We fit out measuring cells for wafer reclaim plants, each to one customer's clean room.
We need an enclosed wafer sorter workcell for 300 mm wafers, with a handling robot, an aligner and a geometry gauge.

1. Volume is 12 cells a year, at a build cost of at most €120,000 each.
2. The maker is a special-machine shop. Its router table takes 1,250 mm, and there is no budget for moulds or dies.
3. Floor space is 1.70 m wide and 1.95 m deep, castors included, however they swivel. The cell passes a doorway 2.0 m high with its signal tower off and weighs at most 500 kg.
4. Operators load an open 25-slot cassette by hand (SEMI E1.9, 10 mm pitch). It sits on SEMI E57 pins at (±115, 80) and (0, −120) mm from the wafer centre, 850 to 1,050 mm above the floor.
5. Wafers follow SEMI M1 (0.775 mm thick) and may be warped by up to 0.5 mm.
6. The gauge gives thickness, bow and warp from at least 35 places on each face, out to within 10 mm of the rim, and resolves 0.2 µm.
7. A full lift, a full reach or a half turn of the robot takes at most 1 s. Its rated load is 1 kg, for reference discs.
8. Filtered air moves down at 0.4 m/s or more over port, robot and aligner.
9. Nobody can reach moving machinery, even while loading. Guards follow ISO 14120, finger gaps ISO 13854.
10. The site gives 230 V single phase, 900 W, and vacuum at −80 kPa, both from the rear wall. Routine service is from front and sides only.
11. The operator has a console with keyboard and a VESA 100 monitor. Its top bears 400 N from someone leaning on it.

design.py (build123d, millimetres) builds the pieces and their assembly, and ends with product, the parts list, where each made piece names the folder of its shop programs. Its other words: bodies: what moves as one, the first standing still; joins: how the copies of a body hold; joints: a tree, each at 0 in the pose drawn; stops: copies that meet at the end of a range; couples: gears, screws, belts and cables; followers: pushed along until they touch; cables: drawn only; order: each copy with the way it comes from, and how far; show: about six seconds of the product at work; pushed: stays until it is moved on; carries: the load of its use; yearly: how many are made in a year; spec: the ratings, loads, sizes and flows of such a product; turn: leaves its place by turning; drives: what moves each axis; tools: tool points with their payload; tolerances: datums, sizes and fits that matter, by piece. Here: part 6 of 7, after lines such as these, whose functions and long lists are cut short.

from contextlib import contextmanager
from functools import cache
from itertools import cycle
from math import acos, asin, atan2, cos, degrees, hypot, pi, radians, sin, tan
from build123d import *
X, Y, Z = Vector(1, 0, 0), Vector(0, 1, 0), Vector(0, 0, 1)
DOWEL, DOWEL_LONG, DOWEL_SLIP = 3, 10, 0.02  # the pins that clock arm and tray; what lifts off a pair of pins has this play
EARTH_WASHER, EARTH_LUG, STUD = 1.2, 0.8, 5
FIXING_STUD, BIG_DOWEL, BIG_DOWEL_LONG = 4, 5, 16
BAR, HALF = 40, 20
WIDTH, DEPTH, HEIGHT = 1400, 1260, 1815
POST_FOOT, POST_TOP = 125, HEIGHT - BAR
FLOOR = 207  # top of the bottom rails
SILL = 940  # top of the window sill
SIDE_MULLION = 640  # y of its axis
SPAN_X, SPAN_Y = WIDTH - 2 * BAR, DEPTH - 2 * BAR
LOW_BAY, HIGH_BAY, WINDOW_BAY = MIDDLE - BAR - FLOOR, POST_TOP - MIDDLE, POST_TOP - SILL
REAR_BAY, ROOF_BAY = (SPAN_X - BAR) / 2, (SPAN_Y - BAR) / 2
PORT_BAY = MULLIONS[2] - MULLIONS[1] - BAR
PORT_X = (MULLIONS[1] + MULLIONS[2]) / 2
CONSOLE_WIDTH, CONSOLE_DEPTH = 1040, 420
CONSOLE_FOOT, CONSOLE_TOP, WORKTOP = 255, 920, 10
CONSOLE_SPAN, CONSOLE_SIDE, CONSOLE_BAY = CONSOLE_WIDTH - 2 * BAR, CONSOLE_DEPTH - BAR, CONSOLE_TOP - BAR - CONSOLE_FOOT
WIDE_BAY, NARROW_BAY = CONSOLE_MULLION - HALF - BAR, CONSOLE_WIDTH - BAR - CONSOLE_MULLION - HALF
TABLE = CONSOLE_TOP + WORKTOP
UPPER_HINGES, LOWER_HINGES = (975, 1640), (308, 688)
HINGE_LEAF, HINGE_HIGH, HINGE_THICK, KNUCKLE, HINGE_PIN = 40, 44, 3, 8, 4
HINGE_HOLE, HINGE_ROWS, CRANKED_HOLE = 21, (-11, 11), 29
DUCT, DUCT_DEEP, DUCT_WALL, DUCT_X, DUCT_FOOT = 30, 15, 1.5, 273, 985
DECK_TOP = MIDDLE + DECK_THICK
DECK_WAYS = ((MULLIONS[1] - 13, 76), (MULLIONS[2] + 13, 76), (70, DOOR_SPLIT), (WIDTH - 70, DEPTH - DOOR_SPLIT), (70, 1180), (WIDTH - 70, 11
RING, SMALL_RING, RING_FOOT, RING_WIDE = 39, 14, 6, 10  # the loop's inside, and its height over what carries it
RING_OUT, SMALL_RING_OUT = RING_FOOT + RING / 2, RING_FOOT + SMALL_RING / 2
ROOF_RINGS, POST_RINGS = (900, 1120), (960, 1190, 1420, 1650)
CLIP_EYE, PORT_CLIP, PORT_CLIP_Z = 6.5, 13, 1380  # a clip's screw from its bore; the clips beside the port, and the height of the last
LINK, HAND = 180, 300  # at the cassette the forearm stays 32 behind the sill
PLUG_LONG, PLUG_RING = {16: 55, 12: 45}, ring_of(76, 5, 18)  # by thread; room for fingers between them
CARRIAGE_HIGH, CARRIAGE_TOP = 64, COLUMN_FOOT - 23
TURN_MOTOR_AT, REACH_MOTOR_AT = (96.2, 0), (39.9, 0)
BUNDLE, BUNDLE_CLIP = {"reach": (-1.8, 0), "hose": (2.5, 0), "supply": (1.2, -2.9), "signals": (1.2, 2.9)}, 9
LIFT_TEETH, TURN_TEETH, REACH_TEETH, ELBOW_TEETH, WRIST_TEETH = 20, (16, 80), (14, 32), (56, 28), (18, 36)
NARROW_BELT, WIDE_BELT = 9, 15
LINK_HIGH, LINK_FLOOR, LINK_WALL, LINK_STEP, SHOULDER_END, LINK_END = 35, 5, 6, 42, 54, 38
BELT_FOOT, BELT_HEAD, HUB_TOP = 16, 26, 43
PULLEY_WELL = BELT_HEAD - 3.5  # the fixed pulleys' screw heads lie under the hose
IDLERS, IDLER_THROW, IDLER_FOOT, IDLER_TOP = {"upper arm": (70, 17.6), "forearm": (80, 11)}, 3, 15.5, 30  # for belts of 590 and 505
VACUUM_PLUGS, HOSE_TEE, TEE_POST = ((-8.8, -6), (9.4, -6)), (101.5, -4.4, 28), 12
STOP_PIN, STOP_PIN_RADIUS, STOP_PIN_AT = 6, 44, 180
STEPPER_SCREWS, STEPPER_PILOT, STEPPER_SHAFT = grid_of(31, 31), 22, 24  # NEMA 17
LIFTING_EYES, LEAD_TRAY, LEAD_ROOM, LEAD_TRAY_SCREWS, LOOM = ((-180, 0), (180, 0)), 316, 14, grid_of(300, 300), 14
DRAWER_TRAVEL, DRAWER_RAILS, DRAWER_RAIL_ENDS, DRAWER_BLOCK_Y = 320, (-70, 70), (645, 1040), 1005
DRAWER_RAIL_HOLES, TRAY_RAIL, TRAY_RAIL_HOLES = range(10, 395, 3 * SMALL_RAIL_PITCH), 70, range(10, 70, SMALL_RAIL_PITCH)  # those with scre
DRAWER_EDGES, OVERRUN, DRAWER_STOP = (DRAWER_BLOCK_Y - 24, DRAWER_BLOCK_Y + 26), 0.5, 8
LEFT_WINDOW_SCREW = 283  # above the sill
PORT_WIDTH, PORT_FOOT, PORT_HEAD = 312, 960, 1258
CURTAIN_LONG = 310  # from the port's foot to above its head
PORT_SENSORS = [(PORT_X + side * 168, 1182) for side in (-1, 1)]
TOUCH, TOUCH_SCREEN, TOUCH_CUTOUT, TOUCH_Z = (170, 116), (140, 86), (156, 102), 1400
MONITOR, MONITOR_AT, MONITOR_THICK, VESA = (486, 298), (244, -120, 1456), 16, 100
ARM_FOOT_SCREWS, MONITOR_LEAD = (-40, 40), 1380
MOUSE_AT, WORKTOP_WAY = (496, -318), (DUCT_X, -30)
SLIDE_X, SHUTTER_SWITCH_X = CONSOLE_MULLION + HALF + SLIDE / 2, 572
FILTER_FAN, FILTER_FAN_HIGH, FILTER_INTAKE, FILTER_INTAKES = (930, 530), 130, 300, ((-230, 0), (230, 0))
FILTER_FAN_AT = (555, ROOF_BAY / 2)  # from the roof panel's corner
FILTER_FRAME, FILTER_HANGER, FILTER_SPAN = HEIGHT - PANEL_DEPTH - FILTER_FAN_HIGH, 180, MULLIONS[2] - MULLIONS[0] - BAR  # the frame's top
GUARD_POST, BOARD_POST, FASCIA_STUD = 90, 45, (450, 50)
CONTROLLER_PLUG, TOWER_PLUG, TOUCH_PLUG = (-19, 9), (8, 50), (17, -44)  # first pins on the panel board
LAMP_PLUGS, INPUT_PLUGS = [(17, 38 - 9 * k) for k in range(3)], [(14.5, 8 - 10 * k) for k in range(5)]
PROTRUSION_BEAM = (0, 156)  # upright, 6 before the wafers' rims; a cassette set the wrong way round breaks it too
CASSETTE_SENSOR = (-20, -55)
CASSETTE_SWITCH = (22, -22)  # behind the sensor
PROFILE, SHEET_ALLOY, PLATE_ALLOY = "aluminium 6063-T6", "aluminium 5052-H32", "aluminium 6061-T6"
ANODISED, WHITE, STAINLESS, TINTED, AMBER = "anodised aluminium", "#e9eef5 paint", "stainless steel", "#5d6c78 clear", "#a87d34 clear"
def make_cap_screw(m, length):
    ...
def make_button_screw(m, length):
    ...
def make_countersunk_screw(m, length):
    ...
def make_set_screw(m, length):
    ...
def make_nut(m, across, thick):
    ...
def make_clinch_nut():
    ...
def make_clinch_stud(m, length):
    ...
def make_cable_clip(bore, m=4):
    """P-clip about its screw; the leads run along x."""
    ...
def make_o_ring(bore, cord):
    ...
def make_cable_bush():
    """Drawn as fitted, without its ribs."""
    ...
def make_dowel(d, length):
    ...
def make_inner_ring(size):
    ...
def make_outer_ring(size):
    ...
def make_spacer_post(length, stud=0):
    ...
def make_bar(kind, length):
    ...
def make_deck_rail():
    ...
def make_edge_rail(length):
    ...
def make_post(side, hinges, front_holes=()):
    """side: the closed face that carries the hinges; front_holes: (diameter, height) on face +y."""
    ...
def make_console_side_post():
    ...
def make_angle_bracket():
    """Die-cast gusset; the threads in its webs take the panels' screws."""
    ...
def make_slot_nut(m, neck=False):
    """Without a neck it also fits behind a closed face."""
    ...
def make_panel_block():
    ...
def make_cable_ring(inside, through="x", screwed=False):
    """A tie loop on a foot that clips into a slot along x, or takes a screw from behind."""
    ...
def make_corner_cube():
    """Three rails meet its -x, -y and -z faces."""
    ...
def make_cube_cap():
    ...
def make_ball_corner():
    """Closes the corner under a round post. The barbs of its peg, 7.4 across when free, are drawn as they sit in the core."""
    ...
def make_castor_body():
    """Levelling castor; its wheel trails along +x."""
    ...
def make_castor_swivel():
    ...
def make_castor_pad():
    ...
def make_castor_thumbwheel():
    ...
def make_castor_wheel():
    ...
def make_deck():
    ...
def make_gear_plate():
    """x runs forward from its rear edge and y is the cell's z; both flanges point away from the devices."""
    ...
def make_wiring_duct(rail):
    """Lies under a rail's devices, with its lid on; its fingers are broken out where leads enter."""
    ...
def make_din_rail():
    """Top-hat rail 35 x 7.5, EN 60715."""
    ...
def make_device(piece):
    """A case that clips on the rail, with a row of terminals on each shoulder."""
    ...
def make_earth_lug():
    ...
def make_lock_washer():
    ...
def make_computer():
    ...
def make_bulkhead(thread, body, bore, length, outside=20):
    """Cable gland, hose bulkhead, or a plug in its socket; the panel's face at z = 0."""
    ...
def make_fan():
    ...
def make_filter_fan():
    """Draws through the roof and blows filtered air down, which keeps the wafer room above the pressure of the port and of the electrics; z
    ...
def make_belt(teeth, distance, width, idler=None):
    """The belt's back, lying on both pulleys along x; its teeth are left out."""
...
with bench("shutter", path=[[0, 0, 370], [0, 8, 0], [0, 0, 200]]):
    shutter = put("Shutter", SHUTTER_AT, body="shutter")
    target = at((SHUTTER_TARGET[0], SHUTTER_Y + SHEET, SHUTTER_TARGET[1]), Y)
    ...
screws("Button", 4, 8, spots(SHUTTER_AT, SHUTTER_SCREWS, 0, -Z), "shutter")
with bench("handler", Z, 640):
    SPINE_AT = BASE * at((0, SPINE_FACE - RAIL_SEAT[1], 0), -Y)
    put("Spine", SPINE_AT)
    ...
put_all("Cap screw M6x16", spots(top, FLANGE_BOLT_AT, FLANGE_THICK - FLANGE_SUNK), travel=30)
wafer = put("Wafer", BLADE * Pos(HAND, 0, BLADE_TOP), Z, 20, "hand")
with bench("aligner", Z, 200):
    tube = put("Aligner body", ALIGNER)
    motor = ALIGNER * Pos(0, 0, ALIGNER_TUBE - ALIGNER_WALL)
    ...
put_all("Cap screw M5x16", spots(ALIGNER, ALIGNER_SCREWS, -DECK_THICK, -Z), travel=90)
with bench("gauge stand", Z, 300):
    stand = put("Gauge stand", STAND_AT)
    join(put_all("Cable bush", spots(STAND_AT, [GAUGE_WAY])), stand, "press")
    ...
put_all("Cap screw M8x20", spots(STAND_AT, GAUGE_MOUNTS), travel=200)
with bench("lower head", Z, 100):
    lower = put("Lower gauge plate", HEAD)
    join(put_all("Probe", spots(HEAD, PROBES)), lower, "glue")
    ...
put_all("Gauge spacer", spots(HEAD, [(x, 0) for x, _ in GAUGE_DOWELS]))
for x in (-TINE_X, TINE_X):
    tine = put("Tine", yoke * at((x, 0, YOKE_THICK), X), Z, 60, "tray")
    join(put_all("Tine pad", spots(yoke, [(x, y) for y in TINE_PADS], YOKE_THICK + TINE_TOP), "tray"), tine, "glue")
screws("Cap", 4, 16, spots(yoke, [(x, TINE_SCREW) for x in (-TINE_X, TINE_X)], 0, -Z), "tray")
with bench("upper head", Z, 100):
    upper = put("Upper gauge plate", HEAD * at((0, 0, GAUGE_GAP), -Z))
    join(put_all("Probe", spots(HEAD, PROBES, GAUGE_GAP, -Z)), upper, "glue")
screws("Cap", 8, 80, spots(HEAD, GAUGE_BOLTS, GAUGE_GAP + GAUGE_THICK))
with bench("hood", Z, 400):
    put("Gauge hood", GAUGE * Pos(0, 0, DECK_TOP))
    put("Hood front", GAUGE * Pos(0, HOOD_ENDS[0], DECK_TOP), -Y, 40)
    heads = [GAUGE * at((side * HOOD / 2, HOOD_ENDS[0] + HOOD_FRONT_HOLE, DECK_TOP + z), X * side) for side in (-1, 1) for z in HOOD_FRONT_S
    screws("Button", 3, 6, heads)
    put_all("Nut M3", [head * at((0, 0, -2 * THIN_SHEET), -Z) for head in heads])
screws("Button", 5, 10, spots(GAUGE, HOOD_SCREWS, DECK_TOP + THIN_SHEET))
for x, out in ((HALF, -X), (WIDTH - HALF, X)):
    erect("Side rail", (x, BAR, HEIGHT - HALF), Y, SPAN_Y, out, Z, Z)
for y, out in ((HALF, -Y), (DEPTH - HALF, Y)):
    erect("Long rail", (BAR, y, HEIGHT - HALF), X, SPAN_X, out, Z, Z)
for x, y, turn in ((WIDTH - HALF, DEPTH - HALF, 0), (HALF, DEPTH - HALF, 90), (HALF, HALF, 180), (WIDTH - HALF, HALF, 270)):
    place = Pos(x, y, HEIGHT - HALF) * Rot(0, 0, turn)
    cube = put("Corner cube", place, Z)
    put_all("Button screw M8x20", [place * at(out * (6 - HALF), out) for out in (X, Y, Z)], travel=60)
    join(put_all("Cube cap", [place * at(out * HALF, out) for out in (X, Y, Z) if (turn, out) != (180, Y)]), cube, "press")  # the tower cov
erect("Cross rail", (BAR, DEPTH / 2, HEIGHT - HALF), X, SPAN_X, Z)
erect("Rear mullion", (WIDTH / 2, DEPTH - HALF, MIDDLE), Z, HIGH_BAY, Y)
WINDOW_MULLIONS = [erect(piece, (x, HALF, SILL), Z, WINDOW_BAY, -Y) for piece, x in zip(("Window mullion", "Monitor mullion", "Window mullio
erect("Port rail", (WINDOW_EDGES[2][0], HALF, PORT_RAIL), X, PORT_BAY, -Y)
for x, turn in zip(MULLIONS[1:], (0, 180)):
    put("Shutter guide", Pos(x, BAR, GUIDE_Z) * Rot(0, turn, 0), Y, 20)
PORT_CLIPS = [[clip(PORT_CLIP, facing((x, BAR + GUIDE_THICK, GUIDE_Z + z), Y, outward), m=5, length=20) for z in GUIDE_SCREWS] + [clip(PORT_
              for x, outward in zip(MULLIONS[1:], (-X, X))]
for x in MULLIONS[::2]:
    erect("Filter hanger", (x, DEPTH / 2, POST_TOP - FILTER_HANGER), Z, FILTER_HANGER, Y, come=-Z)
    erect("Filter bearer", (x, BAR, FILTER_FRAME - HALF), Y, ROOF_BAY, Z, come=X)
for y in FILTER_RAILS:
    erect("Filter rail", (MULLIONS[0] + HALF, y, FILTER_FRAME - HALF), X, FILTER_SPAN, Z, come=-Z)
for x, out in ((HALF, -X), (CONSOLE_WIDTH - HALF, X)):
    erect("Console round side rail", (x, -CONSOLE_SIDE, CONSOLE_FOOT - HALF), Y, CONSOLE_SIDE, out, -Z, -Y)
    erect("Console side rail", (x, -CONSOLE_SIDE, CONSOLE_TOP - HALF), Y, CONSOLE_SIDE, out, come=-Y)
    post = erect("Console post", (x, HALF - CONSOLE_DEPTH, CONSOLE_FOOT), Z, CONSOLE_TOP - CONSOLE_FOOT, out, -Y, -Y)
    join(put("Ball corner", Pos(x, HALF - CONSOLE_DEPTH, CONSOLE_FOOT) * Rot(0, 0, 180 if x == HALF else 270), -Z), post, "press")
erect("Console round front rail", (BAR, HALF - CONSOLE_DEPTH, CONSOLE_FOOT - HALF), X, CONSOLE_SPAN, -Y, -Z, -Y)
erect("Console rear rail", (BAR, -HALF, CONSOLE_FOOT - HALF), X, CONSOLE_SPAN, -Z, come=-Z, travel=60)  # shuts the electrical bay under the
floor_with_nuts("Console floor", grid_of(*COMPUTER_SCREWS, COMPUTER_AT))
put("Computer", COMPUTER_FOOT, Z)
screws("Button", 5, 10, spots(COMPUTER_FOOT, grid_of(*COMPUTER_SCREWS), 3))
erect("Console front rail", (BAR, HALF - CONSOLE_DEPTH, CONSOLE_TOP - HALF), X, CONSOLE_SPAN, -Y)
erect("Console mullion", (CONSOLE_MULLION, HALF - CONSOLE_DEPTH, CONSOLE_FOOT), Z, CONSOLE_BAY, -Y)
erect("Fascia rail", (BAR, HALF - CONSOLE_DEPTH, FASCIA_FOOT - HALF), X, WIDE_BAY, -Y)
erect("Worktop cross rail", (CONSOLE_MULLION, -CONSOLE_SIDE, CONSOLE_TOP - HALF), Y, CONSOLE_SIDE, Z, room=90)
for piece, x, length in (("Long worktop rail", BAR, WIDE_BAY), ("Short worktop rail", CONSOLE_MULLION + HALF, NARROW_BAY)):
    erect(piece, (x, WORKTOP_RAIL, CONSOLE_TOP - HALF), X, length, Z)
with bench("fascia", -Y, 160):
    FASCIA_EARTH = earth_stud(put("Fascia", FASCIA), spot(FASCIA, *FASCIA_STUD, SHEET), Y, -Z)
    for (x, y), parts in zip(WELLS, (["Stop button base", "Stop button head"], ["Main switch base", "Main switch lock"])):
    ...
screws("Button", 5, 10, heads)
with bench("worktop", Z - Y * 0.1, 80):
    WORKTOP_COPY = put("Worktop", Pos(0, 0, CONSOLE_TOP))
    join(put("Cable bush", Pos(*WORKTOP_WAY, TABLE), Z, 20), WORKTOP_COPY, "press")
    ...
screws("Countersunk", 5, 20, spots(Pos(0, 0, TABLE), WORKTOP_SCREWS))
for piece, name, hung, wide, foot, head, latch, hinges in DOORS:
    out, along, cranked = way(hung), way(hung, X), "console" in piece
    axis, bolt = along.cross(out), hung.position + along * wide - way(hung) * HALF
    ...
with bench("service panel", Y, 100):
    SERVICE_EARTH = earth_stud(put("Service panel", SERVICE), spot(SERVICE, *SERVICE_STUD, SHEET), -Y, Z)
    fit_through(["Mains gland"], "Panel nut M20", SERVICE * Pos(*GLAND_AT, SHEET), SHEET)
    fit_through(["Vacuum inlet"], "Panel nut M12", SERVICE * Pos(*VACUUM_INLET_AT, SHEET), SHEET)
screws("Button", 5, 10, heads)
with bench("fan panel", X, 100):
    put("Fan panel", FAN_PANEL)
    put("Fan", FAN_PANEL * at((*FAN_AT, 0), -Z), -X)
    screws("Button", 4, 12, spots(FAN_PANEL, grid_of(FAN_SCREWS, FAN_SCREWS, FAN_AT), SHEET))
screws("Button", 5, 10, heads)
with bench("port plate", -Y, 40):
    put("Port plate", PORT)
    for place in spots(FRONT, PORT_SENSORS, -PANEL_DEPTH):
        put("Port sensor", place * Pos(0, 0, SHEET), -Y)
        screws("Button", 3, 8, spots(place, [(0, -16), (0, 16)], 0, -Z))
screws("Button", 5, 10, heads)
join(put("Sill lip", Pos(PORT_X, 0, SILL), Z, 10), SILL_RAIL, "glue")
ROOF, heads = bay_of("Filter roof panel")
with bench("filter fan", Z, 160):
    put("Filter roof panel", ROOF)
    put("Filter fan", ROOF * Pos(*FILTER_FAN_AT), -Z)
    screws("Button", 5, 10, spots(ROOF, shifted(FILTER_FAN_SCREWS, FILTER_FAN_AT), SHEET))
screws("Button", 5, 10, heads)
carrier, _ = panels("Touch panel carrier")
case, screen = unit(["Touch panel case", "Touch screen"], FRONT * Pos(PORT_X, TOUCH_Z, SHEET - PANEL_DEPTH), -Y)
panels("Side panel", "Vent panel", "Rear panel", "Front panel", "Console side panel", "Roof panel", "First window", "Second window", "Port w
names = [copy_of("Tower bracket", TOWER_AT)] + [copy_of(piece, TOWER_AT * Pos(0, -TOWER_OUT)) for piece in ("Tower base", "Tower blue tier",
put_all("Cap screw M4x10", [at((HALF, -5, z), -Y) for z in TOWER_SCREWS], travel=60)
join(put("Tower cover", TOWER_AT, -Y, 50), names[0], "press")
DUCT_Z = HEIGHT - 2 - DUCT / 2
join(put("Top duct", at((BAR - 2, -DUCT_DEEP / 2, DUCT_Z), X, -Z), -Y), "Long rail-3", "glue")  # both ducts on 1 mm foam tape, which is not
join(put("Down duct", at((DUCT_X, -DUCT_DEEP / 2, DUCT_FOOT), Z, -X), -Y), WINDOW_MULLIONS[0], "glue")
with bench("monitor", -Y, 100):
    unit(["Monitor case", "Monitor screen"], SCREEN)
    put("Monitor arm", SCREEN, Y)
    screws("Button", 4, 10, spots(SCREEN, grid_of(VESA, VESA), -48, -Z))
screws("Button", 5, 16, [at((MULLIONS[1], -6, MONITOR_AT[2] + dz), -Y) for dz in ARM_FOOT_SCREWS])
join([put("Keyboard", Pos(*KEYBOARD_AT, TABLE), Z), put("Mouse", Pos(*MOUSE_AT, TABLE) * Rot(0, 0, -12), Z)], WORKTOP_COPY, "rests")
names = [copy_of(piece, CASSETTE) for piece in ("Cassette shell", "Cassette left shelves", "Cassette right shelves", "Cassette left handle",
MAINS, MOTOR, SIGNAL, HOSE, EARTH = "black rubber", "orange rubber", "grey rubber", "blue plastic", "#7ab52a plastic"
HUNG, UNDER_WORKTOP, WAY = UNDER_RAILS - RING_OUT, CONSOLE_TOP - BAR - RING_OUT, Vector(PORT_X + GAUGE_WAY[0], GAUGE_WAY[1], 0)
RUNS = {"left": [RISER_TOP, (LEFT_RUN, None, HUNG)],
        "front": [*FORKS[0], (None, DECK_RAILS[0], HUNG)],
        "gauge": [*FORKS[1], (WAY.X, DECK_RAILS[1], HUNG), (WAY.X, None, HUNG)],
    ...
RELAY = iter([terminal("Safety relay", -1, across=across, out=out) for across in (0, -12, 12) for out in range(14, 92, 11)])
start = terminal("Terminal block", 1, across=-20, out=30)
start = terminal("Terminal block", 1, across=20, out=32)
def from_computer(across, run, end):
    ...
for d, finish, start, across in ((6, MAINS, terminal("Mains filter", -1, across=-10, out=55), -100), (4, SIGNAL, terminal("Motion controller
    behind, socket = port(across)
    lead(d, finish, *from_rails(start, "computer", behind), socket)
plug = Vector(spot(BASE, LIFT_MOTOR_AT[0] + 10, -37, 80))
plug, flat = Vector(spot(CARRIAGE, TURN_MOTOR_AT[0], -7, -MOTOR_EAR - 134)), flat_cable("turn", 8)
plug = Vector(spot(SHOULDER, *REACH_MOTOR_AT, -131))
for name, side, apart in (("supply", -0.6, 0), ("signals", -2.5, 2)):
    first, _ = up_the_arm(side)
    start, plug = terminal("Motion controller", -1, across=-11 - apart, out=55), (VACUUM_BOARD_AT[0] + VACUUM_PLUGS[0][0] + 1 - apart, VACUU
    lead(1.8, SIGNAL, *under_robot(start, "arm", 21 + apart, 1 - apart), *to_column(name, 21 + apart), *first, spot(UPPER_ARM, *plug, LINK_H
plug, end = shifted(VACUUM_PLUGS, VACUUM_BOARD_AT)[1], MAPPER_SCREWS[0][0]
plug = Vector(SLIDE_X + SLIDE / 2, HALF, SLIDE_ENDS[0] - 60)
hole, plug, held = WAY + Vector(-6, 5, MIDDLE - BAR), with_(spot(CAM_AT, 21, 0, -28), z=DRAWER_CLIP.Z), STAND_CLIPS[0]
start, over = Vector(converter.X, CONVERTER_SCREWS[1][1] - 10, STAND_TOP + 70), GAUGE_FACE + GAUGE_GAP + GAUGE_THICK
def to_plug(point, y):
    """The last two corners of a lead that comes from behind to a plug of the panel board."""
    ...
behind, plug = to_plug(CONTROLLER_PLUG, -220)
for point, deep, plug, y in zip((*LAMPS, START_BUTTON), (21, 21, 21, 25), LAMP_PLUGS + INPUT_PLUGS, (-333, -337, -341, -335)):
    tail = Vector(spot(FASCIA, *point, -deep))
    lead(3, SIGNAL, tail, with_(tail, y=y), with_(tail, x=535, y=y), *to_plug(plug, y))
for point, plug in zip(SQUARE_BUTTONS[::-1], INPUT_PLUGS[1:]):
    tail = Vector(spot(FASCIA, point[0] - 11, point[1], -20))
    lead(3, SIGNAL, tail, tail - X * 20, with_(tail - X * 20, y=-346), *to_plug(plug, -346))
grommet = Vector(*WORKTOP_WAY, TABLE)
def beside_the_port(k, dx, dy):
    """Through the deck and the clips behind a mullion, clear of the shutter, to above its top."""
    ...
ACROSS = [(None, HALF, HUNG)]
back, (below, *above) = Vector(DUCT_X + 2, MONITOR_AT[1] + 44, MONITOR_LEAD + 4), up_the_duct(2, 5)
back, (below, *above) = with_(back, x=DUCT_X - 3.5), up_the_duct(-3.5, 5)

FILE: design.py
lead(3, MAINS, *from_computer(50, ACROSS, grommet + Vector(-4, -6, -70)), grommet + Vector(-4, -6, 50), Vector(345, -50, TABLE + 14), Vector(405, -60, TABLE + 74), Vector(480, -95, TABLE + 4), Vector(526, -120, TABLE + 4),
     Vector(526, -245, TABLE + 4), Vector(MOUSE_AT[0] + 11, MOUSE_AT[1] + 50, TABLE + 8), bend=9)
for point, deep, plug, y in ((CASSETTE_SENSOR, 22, INPUT_PLUGS[3], -290), (PROTRUSION_BEAM, 40, INPUT_PLUGS[4], -220)):
    start = Vector(spot(NEST, *point, -deep)) - X * 2
    lead(4, SIGNAL, start, with_(start, z=850), *to_plug(plug, y))
touch, (below, *above), (behind, plug) = Vector(PORT_X + 60, 32, 0), beside_the_port(1, -2.5, 2.5), to_plug(TOUCH_PLUG, -275)
lead(5, SIGNAL, plug, *tied(behind, [*RUNS["console"][:0:-1], *RUNS["front"][1:]], below), *above, with_(above[-1], x=touch.X, y=55), with_(touch, z=above[-1].Z))
below, *above = beside_the_port(1, 2.5, 2.5)
lead(4, SIGNAL, *from_computer(80, RUNS["front"][1:], below), *above, with_(above[-1], x=touch.X, y=55), with_(touch, z=above[-1].Z))
for k, (x, z) in enumerate(PORT_SENSORS):
    below, *above = beside_the_port(k, 2.5, -2.5)
    lead(3, SIGNAL, *from_rails(terminal("Motion controller", -1, across=11 + 4 * k, out=35), "front", below), *above, with_(above[-1], x=x), with_(above[-1], x=x, y=11), Vector(x, 11, z), Vector(x, -1, z))

# Stop circuit: light curtain, muting, shutter switch and door switches, on the safety relay
for k, (x, inward) in enumerate(zip(WINDOW_EDGES[2], (X, -X))):
    end, (below, *above) = Vector(x, HALF, PORT_FOOT + CURTAIN_LONG) + inward * 10, beside_the_port(k, -2.5, -2.5)
    bend = end + inward * 20 + Vector(0, -4, 30)
    lead(4, SIGNAL, *from_rails(next(RELAY), "front", below), *above, with_(above[-1], x=bend.X), with_(bend, z=above[-1].Z), bend, end + Z * 8, end)
for point in (CASSETTE_SENSOR, CASSETTE_SWITCH):
    end = Vector(spot(NEST, *point, -22)) + X * 2
    lead(4, SIGNAL, *from_rails(next(RELAY), "console", with_(end, z=UNDER_WORKTOP)), end)
end = Vector(SHUTTER_SWITCH_X - 25, HALF, SILL - BAR - 10)
lead(4, SIGNAL, *from_rails(next(RELAY), "front", with_(end, x=480, z=HUNG)), with_(end, x=480), end)


def under_the_roof(hole, inward, aside):
    """Up through the deck and the rings on a rear post, and forward under the top rail."""
    post = Vector(WIDTH / 2, DEPTH - HALF) - inward * (WIDTH / 2 - HALF - aside)
    riser, high = post + inward * (HALF + SMALL_RING_OUT), POST_TOP - SMALL_RING_OUT
    hole = Vector(*hole) + inward * aside
    return [with_(hole, z=HUNG), with_(hole, z=DECK_TOP + 25), with_(riser, z=POST_RINGS[0] - 30), with_(riser, z=POST_RINGS[-1] + 30), with_(riser, y=DEPTH - 70, z=high - 35),
            with_(post, y=ROOF_RINGS[1] + 25, z=high), with_(post, y=ROOF_RINGS[0] - 25, z=high)]


def from_doors(inward, end, out):
    """From the safety relay to a place under the deck; the left doors are beside it."""
    if inward.X < 0:
        return from_rails(next(RELAY), "right", end)
    start = terminal("Safety relay", 1, across=12, out=out)
    return [start, with_(start, z=HUNG), end]


for tag, inward, hole, corner in zip(("left", "right"), (X, -X), DECK_WAYS[2:4], DECK_WAYS[4:]):
    (keeper,), (upper, foot), (lower,) = ([Vector(spot(place, z=SMALL_RING_OUT)) for place in SWITCHES[f"{tag} {door} door"]] for door in ("keeper", "upper", "lower"))
    (front, rear), (below, *above) = sorted((keeper, upper), key=lambda p: p.Y), under_the_roof(corner, inward, -3.5)
    lead(4, SIGNAL, *from_doors(inward, below, 85), *above, rear + Y * 25)
    lead(4, SIGNAL, rear + inward * 11, rear + inward * 30, front + inward * 30, front + inward * 11)
    hole = Vector(*hole, HUNG)
    lead(4, SIGNAL, *from_doors(inward, hole + inward * 4, 45), with_(hole + inward * 4, z=foot.Z + 25), with_(foot, x=hole.X, z=foot.Z + 4), foot + inward * 11 + Z * 4)
    lead(4, SIGNAL, foot + inward * 11, foot + inward * 32, with_(hole - inward * 4, z=foot.Z + 18), with_(hole - inward * 4, z=lower.Z), with_(lower, x=hole.X), lower + inward * 11)
wide, narrow = (Vector(spot(SWITCHES[f"{door} door"][0], z=10)) + Y * 11 for door in ("wide", "narrow"))
lead(4, SIGNAL, wide, wide + Y * 60, narrow + Y * 60, narrow)
lead(4, SIGNAL, *from_rails(next(RELAY), "console", narrow + Vector(15, 120)), narrow + X * 15)

# Filter fan
start, (below, *above) = terminal("Mains filter", 1, across=-10, out=55), under_the_roof(DECK_WAYS[4], X, 2.5)
end = Vector(spot(ROOF, FILTER_FAN_AT[0] - FILTER_FAN[0] / 2 + BAR, FILTER_FAN_AT[1] + FILTER_FAN[1] / 2, -FILTER_FAN_HIGH / 2))
lead(6, MAINS, start, with_(start, z=HUNG), below, *above, end + Y * 90, end)

if __name__ == "__main__":
    assembly = Compound(children=[
        *[place * make_console_side_post() for place in PLACES["Console side post"]],  # Console side post
        *[place * make_post("y", UPPER_HINGES + LOWER_HINGES) for place in PLACES["Door post"]],  # Door post
        *[place * make_post("x", UPPER_HINGES) for place in PLACES["Rear post"]],  # Rear post
        *[place * make_edge_rail(SPAN_Y) for place in PLACES["Side rail"]],  # Side rail
        *[place * make_edge_rail(SPAN_X) for place in PLACES["Long rail"]],  # Long rail
        *[place * make_bar("face", SPAN_Y) for place in PLACES["Middle rail"]],  # Middle rail
        *[place * make_bar("face", SPAN_X) for place in PLACES["Cross rail"]],  # Cross rail
        *[place * make_bar("face", LOW_BAY) for place in PLACES["Lower mullion"]],  # Lower mullion
        *[place * make_bar("face", HIGH_BAY) for place in PLACES["Rear mullion"]],  # Rear mullion
        *[place * make_bar("face", WINDOW_BAY) for place in PLACES["Window mullion"]],  # Window mullion
        *[place * make_bar("face", PORT_BAY) for place in PLACES["Port rail"]],  # Port rail
        *[place * make_bar("face", SILL - BAR - FLOOR) for place in PLACES["Console upright"]],  # Console upright
        *[place * make_bar("round", CONSOLE_TOP - CONSOLE_FOOT) for place in PLACES["Console post"]],  # Console post
        *[place * make_bar("round", CONSOLE_SIDE) for place in PLACES["Console round side rail"]],  # Console round side rail
        *[place * make_bar("round", CONSOLE_SPAN) for place in PLACES["Console round front rail"]],  # Console round front rail
        *[place * make_bar("face", CONSOLE_SIDE) for place in PLACES["Console side rail"]],  # Console side rail
        *[place * make_bar("face", CONSOLE_SPAN) for place in PLACES["Console front rail"]],  # Console front rail
        *[place * make_bar("face", CONSOLE_BAY) for place in PLACES["Console mullion"]],  # Console mullion
        *[place * make_bar("face", WIDE_BAY) for place in PLACES["Fascia rail"]],  # Fascia rail
        *[place * make_deck_rail() for place in PLACES["Deck rail"]],  # Deck rail
        *[place * make_bar("face", CONSOLE_SPAN) for place in PLACES["Console rear rail"]],  # Console rear rail
        *[place * make_bar("face", CONSOLE_SIDE) for place in PLACES["Worktop cross rail"]],  # Worktop cross rail
        *[place * make_bar("face", WIDE_BAY) for place in PLACES["Long worktop rail"]],  # Long worktop rail
        *[place * make_bar("face", NARROW_BAY) for place in PLACES["Short worktop rail"]],  # Short worktop rail
        *[place * make_angle_bracket() for place in PLACES["Angle bracket"]],  # Angle bracket
        *[place * make_slot_nut(8) for place in PLACES["Slot nut M8"]],  # Slot nut M8
        *[place * make_slot_nut(5) for place in PLACES["Flat slot nut M5"]],  # Flat slot nut M5
        *[place * make_slot_nut(5, True) for place in PLACES["Slot nut M5"]],  # Slot nut M5
        *[place * make_panel_block() for place in PLACES["Panel block"]],  # Panel block
        *[place * make_corner_cube() for place in PLACES["Corner cube"]],  # Corner cube
        *[place * make_cube_cap() for place in PLACES["Cube cap"]],  # Cube cap
        *[place * make_ball_corner() for place in PLACES["Ball corner"]],  # Ball corner
        *[place * make_castor_body() for place in PLACES["Castor body"]],  # Castor body
        *[place * make_castor_swivel() for place in PLACES["Castor swivel"]],  # Castor swivel
        *[place * make_castor_pad() for place in PLACES["Castor pad"]],  # Castor pad
        *[place * make_castor_thumbwheel() for place in PLACES["Castor thumbwheel"]],  # Castor thumbwheel
        *[place * make_castor_wheel() for place in PLACES["Castor wheel"]],  # Castor wheel
        *[place * make_deck() for place in PLACES["Deck"]],  # Deck
        *[place * make_gear_plate() for place in PLACES["Gear plate"]],  # Gear plate
        *[place * make_din_rail() for place in PLACES["DIN rail"]],  # DIN rail
        *[place * make_device("Terminal block") for place in PLACES["Terminal block"]],  # Terminal block
        *[place * make_device("Circuit breaker") for place in PLACES["Circuit breaker"]],  # Circuit breaker
        *[place * make_device("Mains filter") for place in PLACES["Mains filter"]],  # Mains filter
        *[place * make_device("Contactor") for place in PLACES["Contactor"]],  # Contactor
        *[place * make_device("Safety relay") for place in PLACES["Safety relay"]],  # Safety relay
        *[place * make_device("Power supply") for place in PLACES["Power supply"]],  # Power supply
        *[place * make_device("Fuse block") for place in PLACES["Fuse block"]],  # Fuse block
        *[place * make_device("Motion controller") for place in PLACES["Motion controller"]],  # Motion controller
        *[place * make_device("Valve block") for place in PLACES["Valve block"]],  # Valve block
        *[place * make_device("Servo drive") for place in PLACES["Servo drive"]],  # Servo drive
        *[place * make_device("Stepper drive") for place in PLACES["Stepper drive"]],  # Stepper drive

        *[place * make_device("Vacuum regulator") for place in PLACES["Vacuum regulator"]],  # Vacuum regulator
        *[place * make_cable_bush() for place in PLACES["Cable bush"]],  # Cable bush
        *[place * make_nut(3, 5.5, 2.4) for place in PLACES["Nut M3"]],  # Nut M3
        *[place * make_nut(4, 7, 3.2) for place in PLACES["Nut M4"]],  # Nut M4
        *[place * make_nut(5, 8, 4.7) for place in PLACES["Nut M5"]],  # Nut M5
        *[place * make_clinch_nut() for place in PLACES["Clinch nut M5"]],  # Clinch nut M5
        *[place * make_earth_lug() for place in PLACES["Earth lug"]],  # Earth lug
        *[place * make_lock_washer() for place in PLACES["Earth lock washer"]],  # Earth lock washer
        *[place * make_button_screw(5, 12) for place in PLACES["Earth screw"]],  # Earth screw
        *[place * make_clinch_stud(STUD, 12) for place in PLACES["Earth stud"]],  # Earth stud
        *[place * make_clinch_stud(FIXING_STUD, 10) for place in PLACES["Fixing stud"]],  # Fixing stud
        *[place * make_computer() for place in PLACES["Computer"]],  # Computer
        *[place * make_bulkhead(20, 24, 9, 10) for place in PLACES["Mains gland"]],  # Mains gland
        *[place * make_bulkhead(12, 15, 6.1, 12) for place in PLACES["Vacuum inlet"]],  # Vacuum inlet
        *[place * make_fan() for place in PLACES["Fan"]],  # Fan
        *[place * make_filter_fan() for place in PLACES["Filter fan"]],  # Filter fan
        *[place * make_robot_flange() for place in PLACES["Robot flange"]],  # Robot flange
        *[place * make_robot_base() for place in PLACES["Robot base"]],  # Robot base
        *[place * make_spine() for place in PLACES["Spine"]],  # Spine
        *[place * make_tie_rod() for place in PLACES["Tie rod"]],  # Tie rod
        *[place * make_buffer_post() for place in PLACES["Buffer post"]],  # Buffer post
        *[place * make_connector_plate() for place in PLACES["Connector plate"]],  # Connector plate
        *[place * make_body_cover() for place in PLACES["Body cover"]],  # Body cover
        *[place * make_carriage() for place in PLACES["Carriage"]],  # Carriage
        *[place * make_bearing_retainer() for place in PLACES["Bearing retainer"]],  # Bearing retainer
        *[place * make_turn_shaft() for place in PLACES["Turn shaft"]],  # Turn shaft
        *[place * make_shaft_clamp() for place in PLACES["Shaft clamp"]],  # Shaft clamp
        *[place * make_ring(31, 25.1, CARRIAGE_HIGH - 26) for place in PLACES["Turn inner spacer"]],  # Turn inner spacer
        *[place * make_ring(46.9, 41, CARRIAGE_HIGH - 26) for place in PLACES["Turn outer spacer"]],  # Turn outer spacer
        *[place * make_turn_pulley() for place in PLACES["Turn pulley"]],  # Turn pulley
        *[place * make_stop_dog() for place in PLACES["Stop dog"]],  # Stop dog
        *[place * make_column() for place in PLACES["Column"]],  # Column
        *[place * make_column_cap() for place in PLACES["Column cap"]],  # Column cap
        *[place * make_shoulder_plate() for place in PLACES["Shoulder plate"]],  # Shoulder plate
        *[place * make_shoulder_pin() for place in PLACES["Shoulder pin"]],  # Shoulder pin
        *[place * make_shoulder_hub() for place in PLACES["Shoulder hub"]],  # Shoulder hub
        *[place * make_ring(28.5, 25.1, SHOULDER_HUB_TOP - SHOULDER_HUB_FOOT - 15.5) for place in PLACES["Shoulder inner spacer"]],  # Shoulder inner spacer
        *[place * make_ring(36.9, 33, SHOULDER_HUB_TOP - SHOULDER_HUB_FOOT - 15.5) for place in PLACES["Shoulder outer spacer"]],  # Shoulder outer spacer
        *[place * make_shoulder_pulley() for place in PLACES["Shoulder pulley"]],  # Shoulder pulley
        *[place * make_link("upper arm") for place in PLACES["Upper arm"]],  # Upper arm
        *[place * make_link_cover(SHOULDER_END) for place in PLACES["Upper arm cover"]],  # Upper arm cover
        *[place * make_link("forearm") for place in PLACES["Forearm"]],  # Forearm
        *[place * make_link_cover(LINK_END) for place in PLACES["Forearm cover"]],  # Forearm cover
        *[place * make_pivot_pin() for place in PLACES["Pivot pin"]],  # Pivot pin
        *[place * make_ring(23.5, 20.1, HUB_TOP - BELT_FOOT - 15.5) for place in PLACES["Pivot inner spacer"]],  # Pivot inner spacer
        *[place * make_ring(31.9, 28, HUB_TOP - BELT_FOOT - 15.5) for place in PLACES["Pivot outer spacer"]],  # Pivot outer spacer
        *[place * make_pivot_hub(ELBOW_TEETH) for place in PLACES["Elbow hub"]],  # Elbow hub
        *[place * make_pivot_hub(WRIST_TEETH) for place in PLACES["Wrist hub"]],  # Wrist hub
        *[place * make_elbow_pulley() for place in PLACES["Elbow pulley"]],  # Elbow pulley
        *[place * make_wrist_cap() for place in PLACES["Wrist cap"]],  # Wrist cap
        *[place * make_idler_eccentric() for place in PLACES["Idler eccentric"]],  # Idler eccentric
        *[place * make_wrist_plate() for place in PLACES["Wrist plate"]],  # Wrist plate
        *[place * make_blade() for place in PLACES["Blade"]],  # Blade
        *[place * make_blade_pad() for place in PLACES["Blade pad"]],  # Blade pad
        *[place * make_channel_strip() for place in PLACES["Channel strip"]],  # Channel strip
        *[place * make_blade_clamp() for place in PLACES["Blade clamp"]],  # Blade clamp
        *[place * make_vacuum_board() for place in PLACES["Vacuum board"]],  # Vacuum board
        *[place * make_liner(14, CARRIAGE_HIGH + 26) for place in PLACES["Turn liner"]],  # Turn liner
        *[place * make_liner(10, SHOULDER_HUB_TOP + PULLEY_WELL + 5) for place in PLACES["Shoulder liner"]],  # Shoulder liner
        *[place * make_liner(8, LINK_STEP + PULLEY_WELL - 13) for place in PLACES["Elbow liner"]],  # Elbow liner
        *[place * make_liner(8, LINK_STEP - 3) for place in PLACES["Wrist liner"]],  # Wrist liner
        *[place * make_foot_post() for place in PLACES["Foot post"]],  # Foot post
        *[place * make_bulkhead(16, 19, 7.1, 10, PLUG_LONG[16]) for place in PLACES["Motor connector"]],  # Motor connector
        *[place * make_bulkhead(12, 15, 4.1, 10, PLUG_LONG[12]) for place in PLACES["Signal connector"]],  # Signal connector
        *[place * make_bulkhead(12, 15, 3.1, 10) for place in PLACES["Hose bulkhead"]],  # Hose bulkhead
        *[place * make_parallel_key() for place in PLACES["Parallel key"]],  # Parallel key
        *[place * make_ring(9, 4.3, 0.8) for place in PLACES["Washer M4"]],  # Washer M4
        *[place * make_ring(6, 3.2, 3) for place in PLACES["Board spacer"]],  # Board spacer
        *[place * make_spacer_post(TEE_POST, 8) for place in PLACES["Tee post"]],  # Tee post
        *[place * make_lift_rail() for place in PLACES["Lift rail"]],  # Lift rail
        *[place * make_lift_block() for place in PLACES["Lift block"]],  # Lift block
        *[place * make_ball_screw() for place in PLACES["Ball screw"]],  # Ball screw
        *[place * make_ball_nut() for place in PLACES["Ball nut"]],  # Ball nut
        *[place * make_screw_support() for place in PLACES["Screw support"]],  # Screw support
        *[place * make_screw_support_sleeve() for place in PLACES["Screw support sleeve"]],  # Screw support sleeve
        *[place * make_lift_motor() for place in PLACES["Lift motor"]],  # Lift motor
        *[place * make_motor_shaft(14, 30, 30) for place in PLACES["Lift motor shaft"]],  # Lift motor shaft
        *[place * make_geared_servo(85) for place in PLACES["Turn motor"]],  # Turn motor
        *[place * make_motor_shaft(10, 20, 26) for place in PLACES["Turn motor shaft"]],  # Turn motor shaft
        *[place * make_geared_servo(70, 0) for place in PLACES["Reach motor"]],  # Reach motor
        *[place * make_motor_shaft(10, 20, 26) for place in PLACES["Reach motor shaft"]],  # Reach motor shaft
        *[place * make_pinion(LIFT_TEETH, NARROW_BELT, 14) for place in PLACES["Lift motor pulley"]],  # Lift motor pulley
        *[place * make_pinion(LIFT_TEETH, NARROW_BELT, 10) for place in PLACES["Ball screw pulley"]],  # Ball screw pulley
        *[place * make_pinion(TURN_TEETH[0], WIDE_BELT, 10) for place in PLACES["Turn pinion"]],  # Turn pinion
        *[place * make_pinion(REACH_TEETH[0], WIDE_BELT, 10) for place in PLACES["Reach pinion"]],  # Reach pinion
        *[place * make_belt((LIFT_TEETH, LIFT_TEETH), run.length, NARROW_BELT) for place in PLACES["Lift belt"]],  # Lift belt
        *[place * make_belt(TURN_TEETH[::-1], TURN_MOTOR_AT[0], WIDE_BELT) for place in PLACES["Turn belt"]],  # Turn belt
        *[place * make_belt(REACH_TEETH[::-1], REACH_MOTOR_AT[0], WIDE_BELT) for place in PLACES["Reach belt"]],  # Reach belt
        *[place * make_belt(ELBOW_TEETH, LINK, NARROW_BELT, IDLERS["upper arm"]) for place in PLACES["Upper arm belt"]],  # Upper arm belt
        *[place * make_belt(WRIST_TEETH, LINK, NARROW_BELT, IDLERS["forearm"]) for place in PLACES["Forearm belt"]],  # Forearm belt
        *[place * make_inner_ring("608") for place in PLACES["Inner ring 608"]],  # Inner ring 608
        *[place * make_outer_ring("608") for place in PLACES["Outer ring 608"]],  # Outer ring 608
        *[place * make_inner_ring("625") for place in PLACES["Inner ring 625"]],  # Inner ring 625
        *[place * make_outer_ring("625") for place in PLACES["Outer ring 625"]],  # Outer ring 625
        *[place * make_inner_ring("6005") for place in PLACES["Inner ring 6005"]],  # Inner ring 6005
        *[place * make_outer_ring("6005") for place in PLACES["Outer ring 6005"]],  # Outer ring 6005
        *[place * make_inner_ring("6202") for place in PLACES["Inner ring 6202"]],  # Inner ring 6202
        *[place * make_outer_ring("6202") for place in PLACES["Outer ring 6202"]],  # Outer ring 6202
        *[place * make_inner_ring("6804") for place in PLACES["Inner ring 6804"]],  # Inner ring 6804
        *[place * make_outer_ring("6804") for place in PLACES["Outer ring 6804"]],  # Outer ring 6804
        *[place * make_inner_ring("6805") for place in PLACES["Inner ring 6805"]],  # Inner ring 6805
        *[place * make_outer_ring("6805") for place in PLACES["Outer ring 6805"]],  # Outer ring 6805
        *[place * make_dowel(BIG_DOWEL, BIG_DOWEL_LONG) for place in PLACES["Spine dowel"]],  # Spine dowel
        *[place * make_dowel(STOP_PIN, 12) for place in PLACES["Stop pin"]],  # Stop pin
        *[place * make_dowel(DOWEL, DOWEL_LONG) for place in PLACES["Arm dowel"]],  # Arm dowel
        *[place * make_buffer() for place in PLACES["Buffer"]],  # Buffer
        *[place * make_home_sensor() for place in PLACES["Home sensor"]],  # Home sensor
        *[place * make_home_sensor() for place in PLACES["Limit sensor"]],  # Limit sensor
        *[place * make_mapping_sensor() for place in PLACES["Mapping sensor"]],  # Mapping sensor
        *[place * make_hose_tee() for place in PLACES["Hose tee"]],  # Hose tee
        *[place * make_hose_fitting() for place in PLACES["Hose fitting"]],  # Hose fitting
        *[place * make_o_ring(7, 1) for place in PLACES["Port seal"]],  # Port seal
        *[place * make_wafer() for place in PLACES["Wafer"]],  # Wafer
        *[place * make_aligner_body() for place in PLACES["Aligner body"]],  # Aligner body
        *[place * make_chuck() for place in PLACES["Chuck"]],  # Chuck
        *[place * make_gauge_stand() for place in PLACES["Gauge stand"]],  # Gauge stand
        *[place * make_gauge_post() for place in PLACES["Gauge post"]],  # Gauge post
        *[place * make_gauge_plate(True) for place in PLACES["Lower gauge plate"]],  # Lower gauge plate
        *[place * make_gauge_plate(False) for place in PLACES["Upper gauge plate"]],  # Upper gauge plate
        *[place * make_gauge_spacer() for place in PLACES["Gauge spacer"]],  # Gauge spacer
        *[place * make_wafer_rest() for place in PLACES["Wafer rest"]],  # Wafer rest
        *[place * make_end_block(True) for place in PLACES["Drawer motor block"]],  # Drawer motor block
        *[place * make_end_block(False) for place in PLACES["Drawer bearing block"]],  # Drawer bearing block
        *[place * make_drawer_plate() for place in PLACES["Drawer plate"]],  # Drawer plate
        *[place * make_drawer_upright() for place in PLACES["Drawer upright"]],  # Drawer upright
        *[place * make_tray_slide() for place in PLACES["Tray slide"]],  # Tray slide
        *[place * make_tray_yoke() for place in PLACES["Tray yoke"]],  # Tray yoke
        *[place * make_tine() for place in PLACES["Tine"]],  # Tine
        *[place * make_tine_pad() for place in PLACES["Tine pad"]],  # Tine pad
        *[place * make_tray_cam() for place in PLACES["Tray cam"]],  # Tray cam
        *[place * make_lead_tray() for place in PLACES["Lead tray"]],  # Lead tray
        *[place * make_gauge_hood() for place in PLACES["Gauge hood"]],  # Gauge hood
        *[place * make_hood_front() for place in PLACES["Hood front"]],  # Hood front
        *[place * make_rotary_table() for place in PLACES["Chuck motor"]],  # Chuck motor
        *[place * make_table_spindle() for place in PLACES["Chuck motor shaft"]],  # Chuck motor shaft
        *[place * make_table_pinion() for place in PLACES["Chuck motor pinion"]],  # Chuck motor pinion
        *[place * make_stepper(46, 5) for place in PLACES["Cam motor"]],  # Cam motor
        *[place * make_motor_shaft(5, 30, STEPPER_SHAFT) for place in PLACES["Cam motor shaft"]],  # Cam motor shaft
        *[place * make_stepper(58, 8) for place in PLACES["Drawer motor"]],  # Drawer motor
        *[place * make_lead_screw() for place in PLACES["Lead screw"]],  # Lead screw
        *[place * make_lead_nut() for place in PLACES["Lead nut"]],  # Lead nut
        *[place * make_small_rail(DRAWER_RAIL_ENDS[1] - DRAWER_RAIL_ENDS[0]) for place in PLACES["Drawer rail"]],  # Drawer rail
        *[place * make_small_block() for place in PLACES["Drawer block"]],  # Drawer block
        *[place * make_small_rail(TRAY_RAIL) for place in PLACES["Tray rail"]],  # Tray rail
        *[place * make_small_block() for place in PLACES["Tray block"]],  # Tray block
        *[place * make_o_ring(5, 1) for place in PLACES["Chuck seal"]],  # Chuck seal
        *[place * make_edge_sensor() for place in PLACES["Edge sensor"]],  # Edge sensor
        *[place * make_tube_cap() for place in PLACES["Tube cap"]],  # Tube cap
        *[place * make_gauge_mount() for place in PLACES["Gauge mount"]],  # Gauge mount
        *[place * make_dowel(6, 40) for place in PLACES["Gauge dowel"]],  # Gauge dowel
        *[place * make_dowel(BIG_DOWEL, BIG_DOWEL_LONG) for place in PLACES["Post dowel"]],  # Post dowel
        *[place * make_dowel(DOWEL, DOWEL_LONG) for place in PLACES["Tray dowel"]],  # Tray dowel
        *[place * make_dowel(DRAWER_STOP, 30) for place in PLACES["Drawer stop"]],  # Drawer stop
        *[place * make_dowel(DOWEL, 16) for place in PLACES["Cam stop"]],  # Cam stop
        *[place * make_ring(8, 4.3, LEAD_ROOM) for place in PLACES["Lead tray spacer"]],  # Lead tray spacer
        *[place * make_probe() for place in PLACES["Probe"]],  # Probe
        *[place * make_converter() for place in PLACES["Probe converter"]],  # Probe converter
        *[place * make_monitor_mullion() for place in PLACES["Monitor mullion"]],  # Monitor mullion
        *[place * make_panel(SIDE_MULLION - HALF - BAR, LOW_BAY) for place in PLACES["Side panel"]],  # Side panel
        *[place * make_service_panel() for place in PLACES["Service panel"]],  # Service panel
        *[place * make_fan_panel() for place in PLACES["Fan panel"]],  # Fan panel
        *[place * make_vent_panel() for place in PLACES["Vent panel"]],  # Vent panel
        *[place * make_panel(REAR_BAY, HIGH_BAY) for place in PLACES["Rear panel"]],  # Rear panel
        *[place * make_panel(WIDTH - BAR - CONSOLE_WIDTH, SILL - BAR - FLOOR) for place in PLACES["Front panel"]],  # Front panel
        *[place * make_panel(CONSOLE_SIDE, CONSOLE_BAY) for place in PLACES["Console side panel"]],  # Console side panel
        *[place * make_console_floor() for place in PLACES["Console floor"]],  # Console floor
        *[place * make_panel(SPAN_X, ROOF_BAY, True) for place in PLACES["Roof panel"]],  # Roof panel
        *[place * make_filter_roof_panel() for place in PLACES["Filter roof panel"]],  # Filter roof panel
        *[place * make_panel(SPAN_X, ROOF_BAY, True) for place in PLACES["Front floor"]],  # Front floor
        *[place * make_rear_floor() for place in PLACES["Rear floor"]],  # Rear floor
        *[place * make_window(WINDOW_WIDTHS[0], WINDOW_BAY, (LEFT_WINDOW_SCREW,)) for place in PLACES["First window"]],  # First window
        *[place * make_window(WINDOW_WIDTHS[1], WINDOW_BAY, (LEFT_WINDOW_SCREW,)) for place in PLACES["Second window"]],  # Second window
        *[place * make_window(PORT_BAY, FANLIGHT) for place in PLACES["Port window"]],  # Port window
        *[place * make_window(WINDOW_WIDTHS[3], WINDOW_BAY, (WINDOW_BAY / 2,)) for place in PLACES["Fourth window"]],  # Fourth window
        *[place * make_port_plate() for place in PLACES["Port plate"]],  # Port plate
        *[place * make_shutter() for place in PLACES["Shutter"]],  # Shutter
        *[place * make_shutter_guide() for place in PLACES["Shutter guide"]],  # Shutter guide
        *[place * make_touch_panel_carrier() for place in PLACES["Touch panel carrier"]],  # Touch panel carrier
        *[place * make_fascia() for place in PLACES["Fascia"]],  # Fascia
        *[place * make_switch_guard() for place in PLACES["Switch guard"]],  # Switch guard
        *[place * make_switch_well() for place in PLACES["Switch well"]],  # Switch well
        *[place * make_worktop() for place in PLACES["Worktop"]],  # Worktop
        *[place * make_door("Upper keeper door") for place in PLACES["Upper keeper door"]],  # Upper keeper door
        *[place * make_door("Upper latch door") for place in PLACES["Upper latch door"]],  # Upper latch door
        *[place * make_door("Lower door") for place in PLACES["Lower door"]],  # Lower door
        *[place * make_door("Wide console door") for place in PLACES["Wide console door"]],  # Wide console door
        *[place * make_door("Narrow console door") for place in PLACES["Narrow console door"]],  # Narrow console door
        *[place * make_keeper() for place in PLACES["Keeper"]],  # Keeper
        *[place * make_duct(DUCT_X - BAR + 2) for place in PLACES["Top duct"]],  # Top duct
        *[place * make_duct(DUCT_Z - DUCT_FOOT, (MONITOR_LEAD - DUCT_FOOT,)) for place in PLACES["Down duct"]],  # Down duct
        *[place * make_cassette_pin() for place in PLACES["Cassette pin"]],  # Cassette pin
        *[place * make_panel_board() for place in PLACES["Panel board"]],  # Panel board
        *[place * make_bar("face", FILTER_HANGER) for place in PLACES["Filter hanger"]],  # Filter hanger
        *[place * make_bar("face", ROOF_BAY) for place in PLACES["Filter bearer"]],  # Filter bearer
        *[place * make_bar("face", FILTER_SPAN) for place in PLACES["Filter rail"]],  # Filter rail
        *[place * make_door_stiffener() for place in PLACES["Door stiffener"]],  # Door stiffener
        *[place * make_cable_mast() for place in PLACES["Cable mast"]],  # Cable mast
        *[place * make_cable_arm() for place in PLACES["Cable arm"]],  # Cable arm
        *[place * make_coil_hanger() for place in PLACES["Coil hanger"]],  # Coil hanger
        *[place * make_flat_cable_clamp() for place in PLACES["Flat cable clamp"]],  # Flat cable clamp

        *[place * make_cable_clip(3) for place in PLACES["Cable clip 3"]],  # Cable clip 3
        *[place * make_cable_clip(5) for place in PLACES["Cable clip 5"]],  # Cable clip 5
        *[place * make_cable_clip(BUNDLE_CLIP) for place in PLACES["Cable clip 9"]],  # Cable clip 9
        *[place * make_cable_clip(PORT_CLIP, 5) for place in PLACES["Cable clip 13"]],  # Cable clip 13
        *[place * make_cable_ring(RING) for place in PLACES["Cable ring"]],  # Cable ring
        *[place * make_cable_ring(RING, "y") for place in PLACES["Cross cable ring"]],  # Cross cable ring
        *[place * make_cable_ring(RING, screwed=True) for place in PLACES["Plate cable ring"]],  # Plate cable ring
        *[place * make_cable_ring(SMALL_RING) for place in PLACES["Small cable ring"]],  # Small cable ring
        *[place * make_wiring_duct(0) for place in PLACES["Upper wiring duct"]],  # Upper wiring duct
        *[place * make_wiring_duct(1) for place in PLACES["Lower wiring duct"]],  # Lower wiring duct
        *[place * make_hinge_frame_leaf() for place in PLACES["Hinge frame leaf"]],  # Hinge frame leaf
        *[place * make_hinge_door_leaf() for place in PLACES["Hinge door leaf"]],  # Hinge door leaf
        *[place * make_cranked_frame_leaf() for place in PLACES["Cranked frame leaf"]],  # Cranked frame leaf
        *[place * make_hinge_door_leaf(CRANKED_HOLE, KNUCKLE / 2, HINGE_LEAF + 6) for place in PLACES["Cranked door leaf"]],  # Cranked door leaf
        *[place * make_latch_housing() for place in PLACES["Latch housing"]],  # Latch housing
        *[place * make_latch_slider() for place in PLACES["Latch slider"]],  # Latch slider
        *[place * make_shoot_bolt_housing() for place in PLACES["Shoot bolt housing"]],  # Shoot bolt housing
        *[place * make_shoot_bolt() for place in PLACES["Shoot bolt"]],  # Shoot bolt
        *[place * make_door_switch() for place in PLACES["Door switch"]],  # Door switch
        *[place * make_door_switch_target() for place in PLACES["Door switch target"]],  # Door switch target
        *[place * make_light_curtain() for place in PLACES["Light curtain"]],  # Light curtain
        *[place * make_shutter_slide() for place in PLACES["Shutter slide"]],  # Shutter slide
        *[place * make_shutter_carriage() for place in PLACES["Shutter carriage"]],  # Shutter carriage
        *[place * make_door_switch() for place in PLACES["Shutter switch"]],  # Shutter switch
        *[place * make_shutter_edge() for place in PLACES["Shutter edge"]],  # Shutter edge
        *[place * make_sill_lip() for place in PLACES["Sill lip"]],  # Sill lip
        *[place * make_port_sensor() for place in PLACES["Port sensor"]],  # Port sensor
        *[place * make_stop_button_base() for place in PLACES["Stop button base"]],  # Stop button base
        *[place * make_stop_button_head() for place in PLACES["Stop button head"]],  # Stop button head
        *[place * make_main_switch_base() for place in PLACES["Main switch base"]],  # Main switch base
        *[place * make_main_switch_lock() for place in PLACES["Main switch lock"]],  # Main switch lock
        *[place * make_main_switch_shroud() for place in PLACES["Main switch shroud"]],  # Main switch shroud
        *[place * make_round_button(12, 15, 24) for place in PLACES["Red lamp"]],  # Red lamp
        *[place * make_round_button(12, 15, 24) for place in PLACES["Green lamp"]],  # Green lamp
        *[place * make_round_button(16, 20, 28) for place in PLACES["Start button"]],  # Start button
        *[place * make_square_button() for place in PLACES["Square button"]],  # Square button
        *[place * make_nut(12, 15, 3) for place in PLACES["Panel nut M12"]],  # Panel nut M12
        *[place * make_nut(16, 19, 3) for place in PLACES["Panel nut M16"]],  # Panel nut M16
        *[place * make_nut(20, 24, 4) for place in PLACES["Panel nut M20"]],  # Panel nut M20
        *[place * make_nut(22, 26, 4) for place in PLACES["Panel nut M22"]],  # Panel nut M22
        *[place * make_spacer_post(GUARD_POST) for place in PLACES["Spacer post M3x90"]],  # Spacer post M3x90
        *[place * make_spacer_post(BOARD_POST) for place in PLACES["Spacer post M3x45"]],  # Spacer post M3x45
        *[place * make_touch_panel_case() for place in PLACES["Touch panel case"]],  # Touch panel case
        *[place * make_screen(*TOUCH_SCREEN, 3, 4.6) for place in PLACES["Touch screen"]],  # Touch screen
        *[place * make_monitor_case() for place in PLACES["Monitor case"]],  # Monitor case
        *[place * make_screen(MONITOR[0] - 12, MONITOR[1] - 18, -2, -0.4, 3) for place in PLACES["Monitor screen"]],  # Monitor screen
        *[place * make_monitor_arm() for place in PLACES["Monitor arm"]],  # Monitor arm
        *[place * make_keyboard() for place in PLACES["Keyboard"]],  # Keyboard
        *[place * make_mouse() for place in PLACES["Mouse"]],  # Mouse
        *[place * make_tower_bracket() for place in PLACES["Tower bracket"]],  # Tower bracket
        *[place * make_tower_cover() for place in PLACES["Tower cover"]],  # Tower cover
        *[place * make_tower_tier(0) for place in PLACES["Tower base"]],  # Tower base
        *[place * make_tower_tier(1) for place in PLACES["Tower blue tier"]],  # Tower blue tier
        *[place * make_tower_tier(2) for place in PLACES["Tower green tier"]],  # Tower green tier
        *[place * make_tower_tier(3) for place in PLACES["Tower amber tier"]],  # Tower amber tier
        *[place * make_tower_tier(4) for place in PLACES["Tower red tier"]],  # Tower red tier
        *[place * make_tower_tier(5) for place in PLACES["Tower buzzer"]],  # Tower buzzer
        *[place * make_tower_tier(6) for place in PLACES["Tower cap"]],  # Tower cap
        *[place * make_cassette_sensor() for place in PLACES["Cassette sensor"]],  # Cassette sensor
        *[place * make_cassette_switch() for place in PLACES["Cassette switch"]],  # Cassette switch
        *[place * make_cassette_plunger() for place in PLACES["Cassette switch plunger"]],  # Cassette switch plunger
        *[place * make_protrusion_sensor() for place in PLACES["Protrusion sensor"]],  # Protrusion sensor
        *[place * make_cassette_shell() for place in PLACES["Cassette shell"]],  # Cassette shell
        *[place * make_cassette_shelves(-1) for place in PLACES["Cassette left shelves"]],  # Cassette left shelves
        *[place * make_cassette_shelves(1) for place in PLACES["Cassette right shelves"]],  # Cassette right shelves
        *[place * make_cassette_combs() for place in PLACES["Cassette comb"]],  # Cassette comb
        *[place * make_cassette_handle(-1) for place in PLACES["Cassette left handle"]],  # Cassette left handle
        *[place * make_cassette_handle(1) for place in PLACES["Cassette right handle"]],  # Cassette right handle
        *[place * make_button_screw(3, 6) for place in PLACES["Button screw M3x6"]],  # Button screw M3x6
        *[place * make_button_screw(3, 8) for place in PLACES["Button screw M3x8"]],  # Button screw M3x8
        *[place * make_button_screw(3, 10) for place in PLACES["Button screw M3x10"]],  # Button screw M3x10
        *[place * make_button_screw(4, 8) for place in PLACES["Button screw M4x8"]],  # Button screw M4x8
        *[place * make_button_screw(4, 10) for place in PLACES["Button screw M4x10"]],  # Button screw M4x10
        *[place * make_button_screw(4, 12) for place in PLACES["Button screw M4x12"]],  # Button screw M4x12
        *[place * make_button_screw(4, 16) for place in PLACES["Button screw M4x16"]],  # Button screw M4x16
        *[place * make_button_screw(4, 25) for place in PLACES["Button screw M4x25"]],  # Button screw M4x25
        *[place * make_button_screw(5, 10) for place in PLACES["Button screw M5x10"]],  # Button screw M5x10
        *[place * make_button_screw(5, 16) for place in PLACES["Button screw M5x16"]],  # Button screw M5x16
        *[place * make_button_screw(5, 20) for place in PLACES["Button screw M5x20"]],  # Button screw M5x20
        *[place * make_button_screw(8, 16) for place in PLACES["Button screw M8x16"]],  # Button screw M8x16
        *[place * make_button_screw(8, 20) for place in PLACES["Button screw M8x20"]],  # Button screw M8x20
        *[place * make_cap_screw(3, 10) for place in PLACES["Cap screw M3x10"]],  # Cap screw M3x10
        *[place * make_cap_screw(3, 12) for place in PLACES["Cap screw M3x12"]],  # Cap screw M3x12
        *[place * make_cap_screw(3, 16) for place in PLACES["Cap screw M3x16"]],  # Cap screw M3x16
        *[place * make_cap_screw(3, 20) for place in PLACES["Cap screw M3x20"]],  # Cap screw M3x20
        *[place * make_cap_screw(3, 25) for place in PLACES["Cap screw M3x25"]],  # Cap screw M3x25
        *[place * make_cap_screw(4, 10) for place in PLACES["Cap screw M4x10"]],  # Cap screw M4x10
        *[place * make_cap_screw(4, 12) for place in PLACES["Cap screw M4x12"]],  # Cap screw M4x12
        *[place * make_cap_screw(4, 16) for place in PLACES["Cap screw M4x16"]],  # Cap screw M4x16
        *[place * make_cap_screw(4, 20) for place in PLACES["Cap screw M4x20"]],  # Cap screw M4x20
        *[place * make_cap_screw(4, 30) for place in PLACES["Cap screw M4x30"]],  # Cap screw M4x30
        *[place * make_cap_screw(5, 16) for place in PLACES["Cap screw M5x16"]],  # Cap screw M5x16
        *[place * make_cap_screw(5, 20) for place in PLACES["Cap screw M5x20"]],  # Cap screw M5x20
        *[place * make_cap_screw(5, 50) for place in PLACES["Cap screw M5x50"]],  # Cap screw M5x50
        *[place * make_cap_screw(6, 16) for place in PLACES["Cap screw M6x16"]],  # Cap screw M6x16
        *[place * make_cap_screw(6, 25) for place in PLACES["Cap screw M6x25"]],  # Cap screw M6x25
        *[place * make_cap_screw(6, 40) for place in PLACES["Cap screw M6x40"]],  # Cap screw M6x40
        *[place * make_cap_screw(8, 16) for place in PLACES["Cap screw M8x16"]],  # Cap screw M8x16
        *[place * make_cap_screw(8, 20) for place in PLACES["Cap screw M8x20"]],  # Cap screw M8x20
        *[place * make_cap_screw(8, 25) for place in PLACES["Cap screw M8x25"]],  # Cap screw M8x25
        *[place * make_cap_screw(8, 80) for place in PLACES["Cap screw M8x80"]],  # Cap screw M8x80
        *[place * make_countersunk_screw(3, 12) for place in PLACES["Countersunk screw M3x12"]],  # Countersunk screw M3x12
        *[place * make_countersunk_screw(4, 12) for place in PLACES["Countersunk screw M4x12"]],  # Countersunk screw M4x12
        *[place * make_countersunk_screw(5, 12) for place in PLACES["Countersunk screw M5x12"]],  # Countersunk screw M5x12
        *[place * make_countersunk_screw(5, 20) for place in PLACES["Countersunk screw M5x20"]],  # Countersunk screw M5x20
        *[place * make_set_screw(3, 4) for place in PLACES["Set screw M3x4"]],  # Set screw M3x4
        *[place * make_set_screw(4, 8) for place in PLACES["Set screw M4x8"]],  # Set screw M4x8
        *[place * make_set_screw(4, 20) for place in PLACES["Set screw M4x20"]],  # Set screw M4x20
        *[place * make_set_screw(6, 12) for place in PLACES["Set screw M6x12"]],  # Set screw M6x12
    ])

product = {
    "name": "Enclosed wafer sorter workcell with handling robot, aligner and geometry gauge",
    "yearly": 12,
    "pieces": {
        "Console side post": made("console_side_post", PROFILE, ANODISED),
        "Door post": made("door_post", PROFILE, ANODISED),
        "Rear post": made("rear_post", PROFILE, ANODISED),
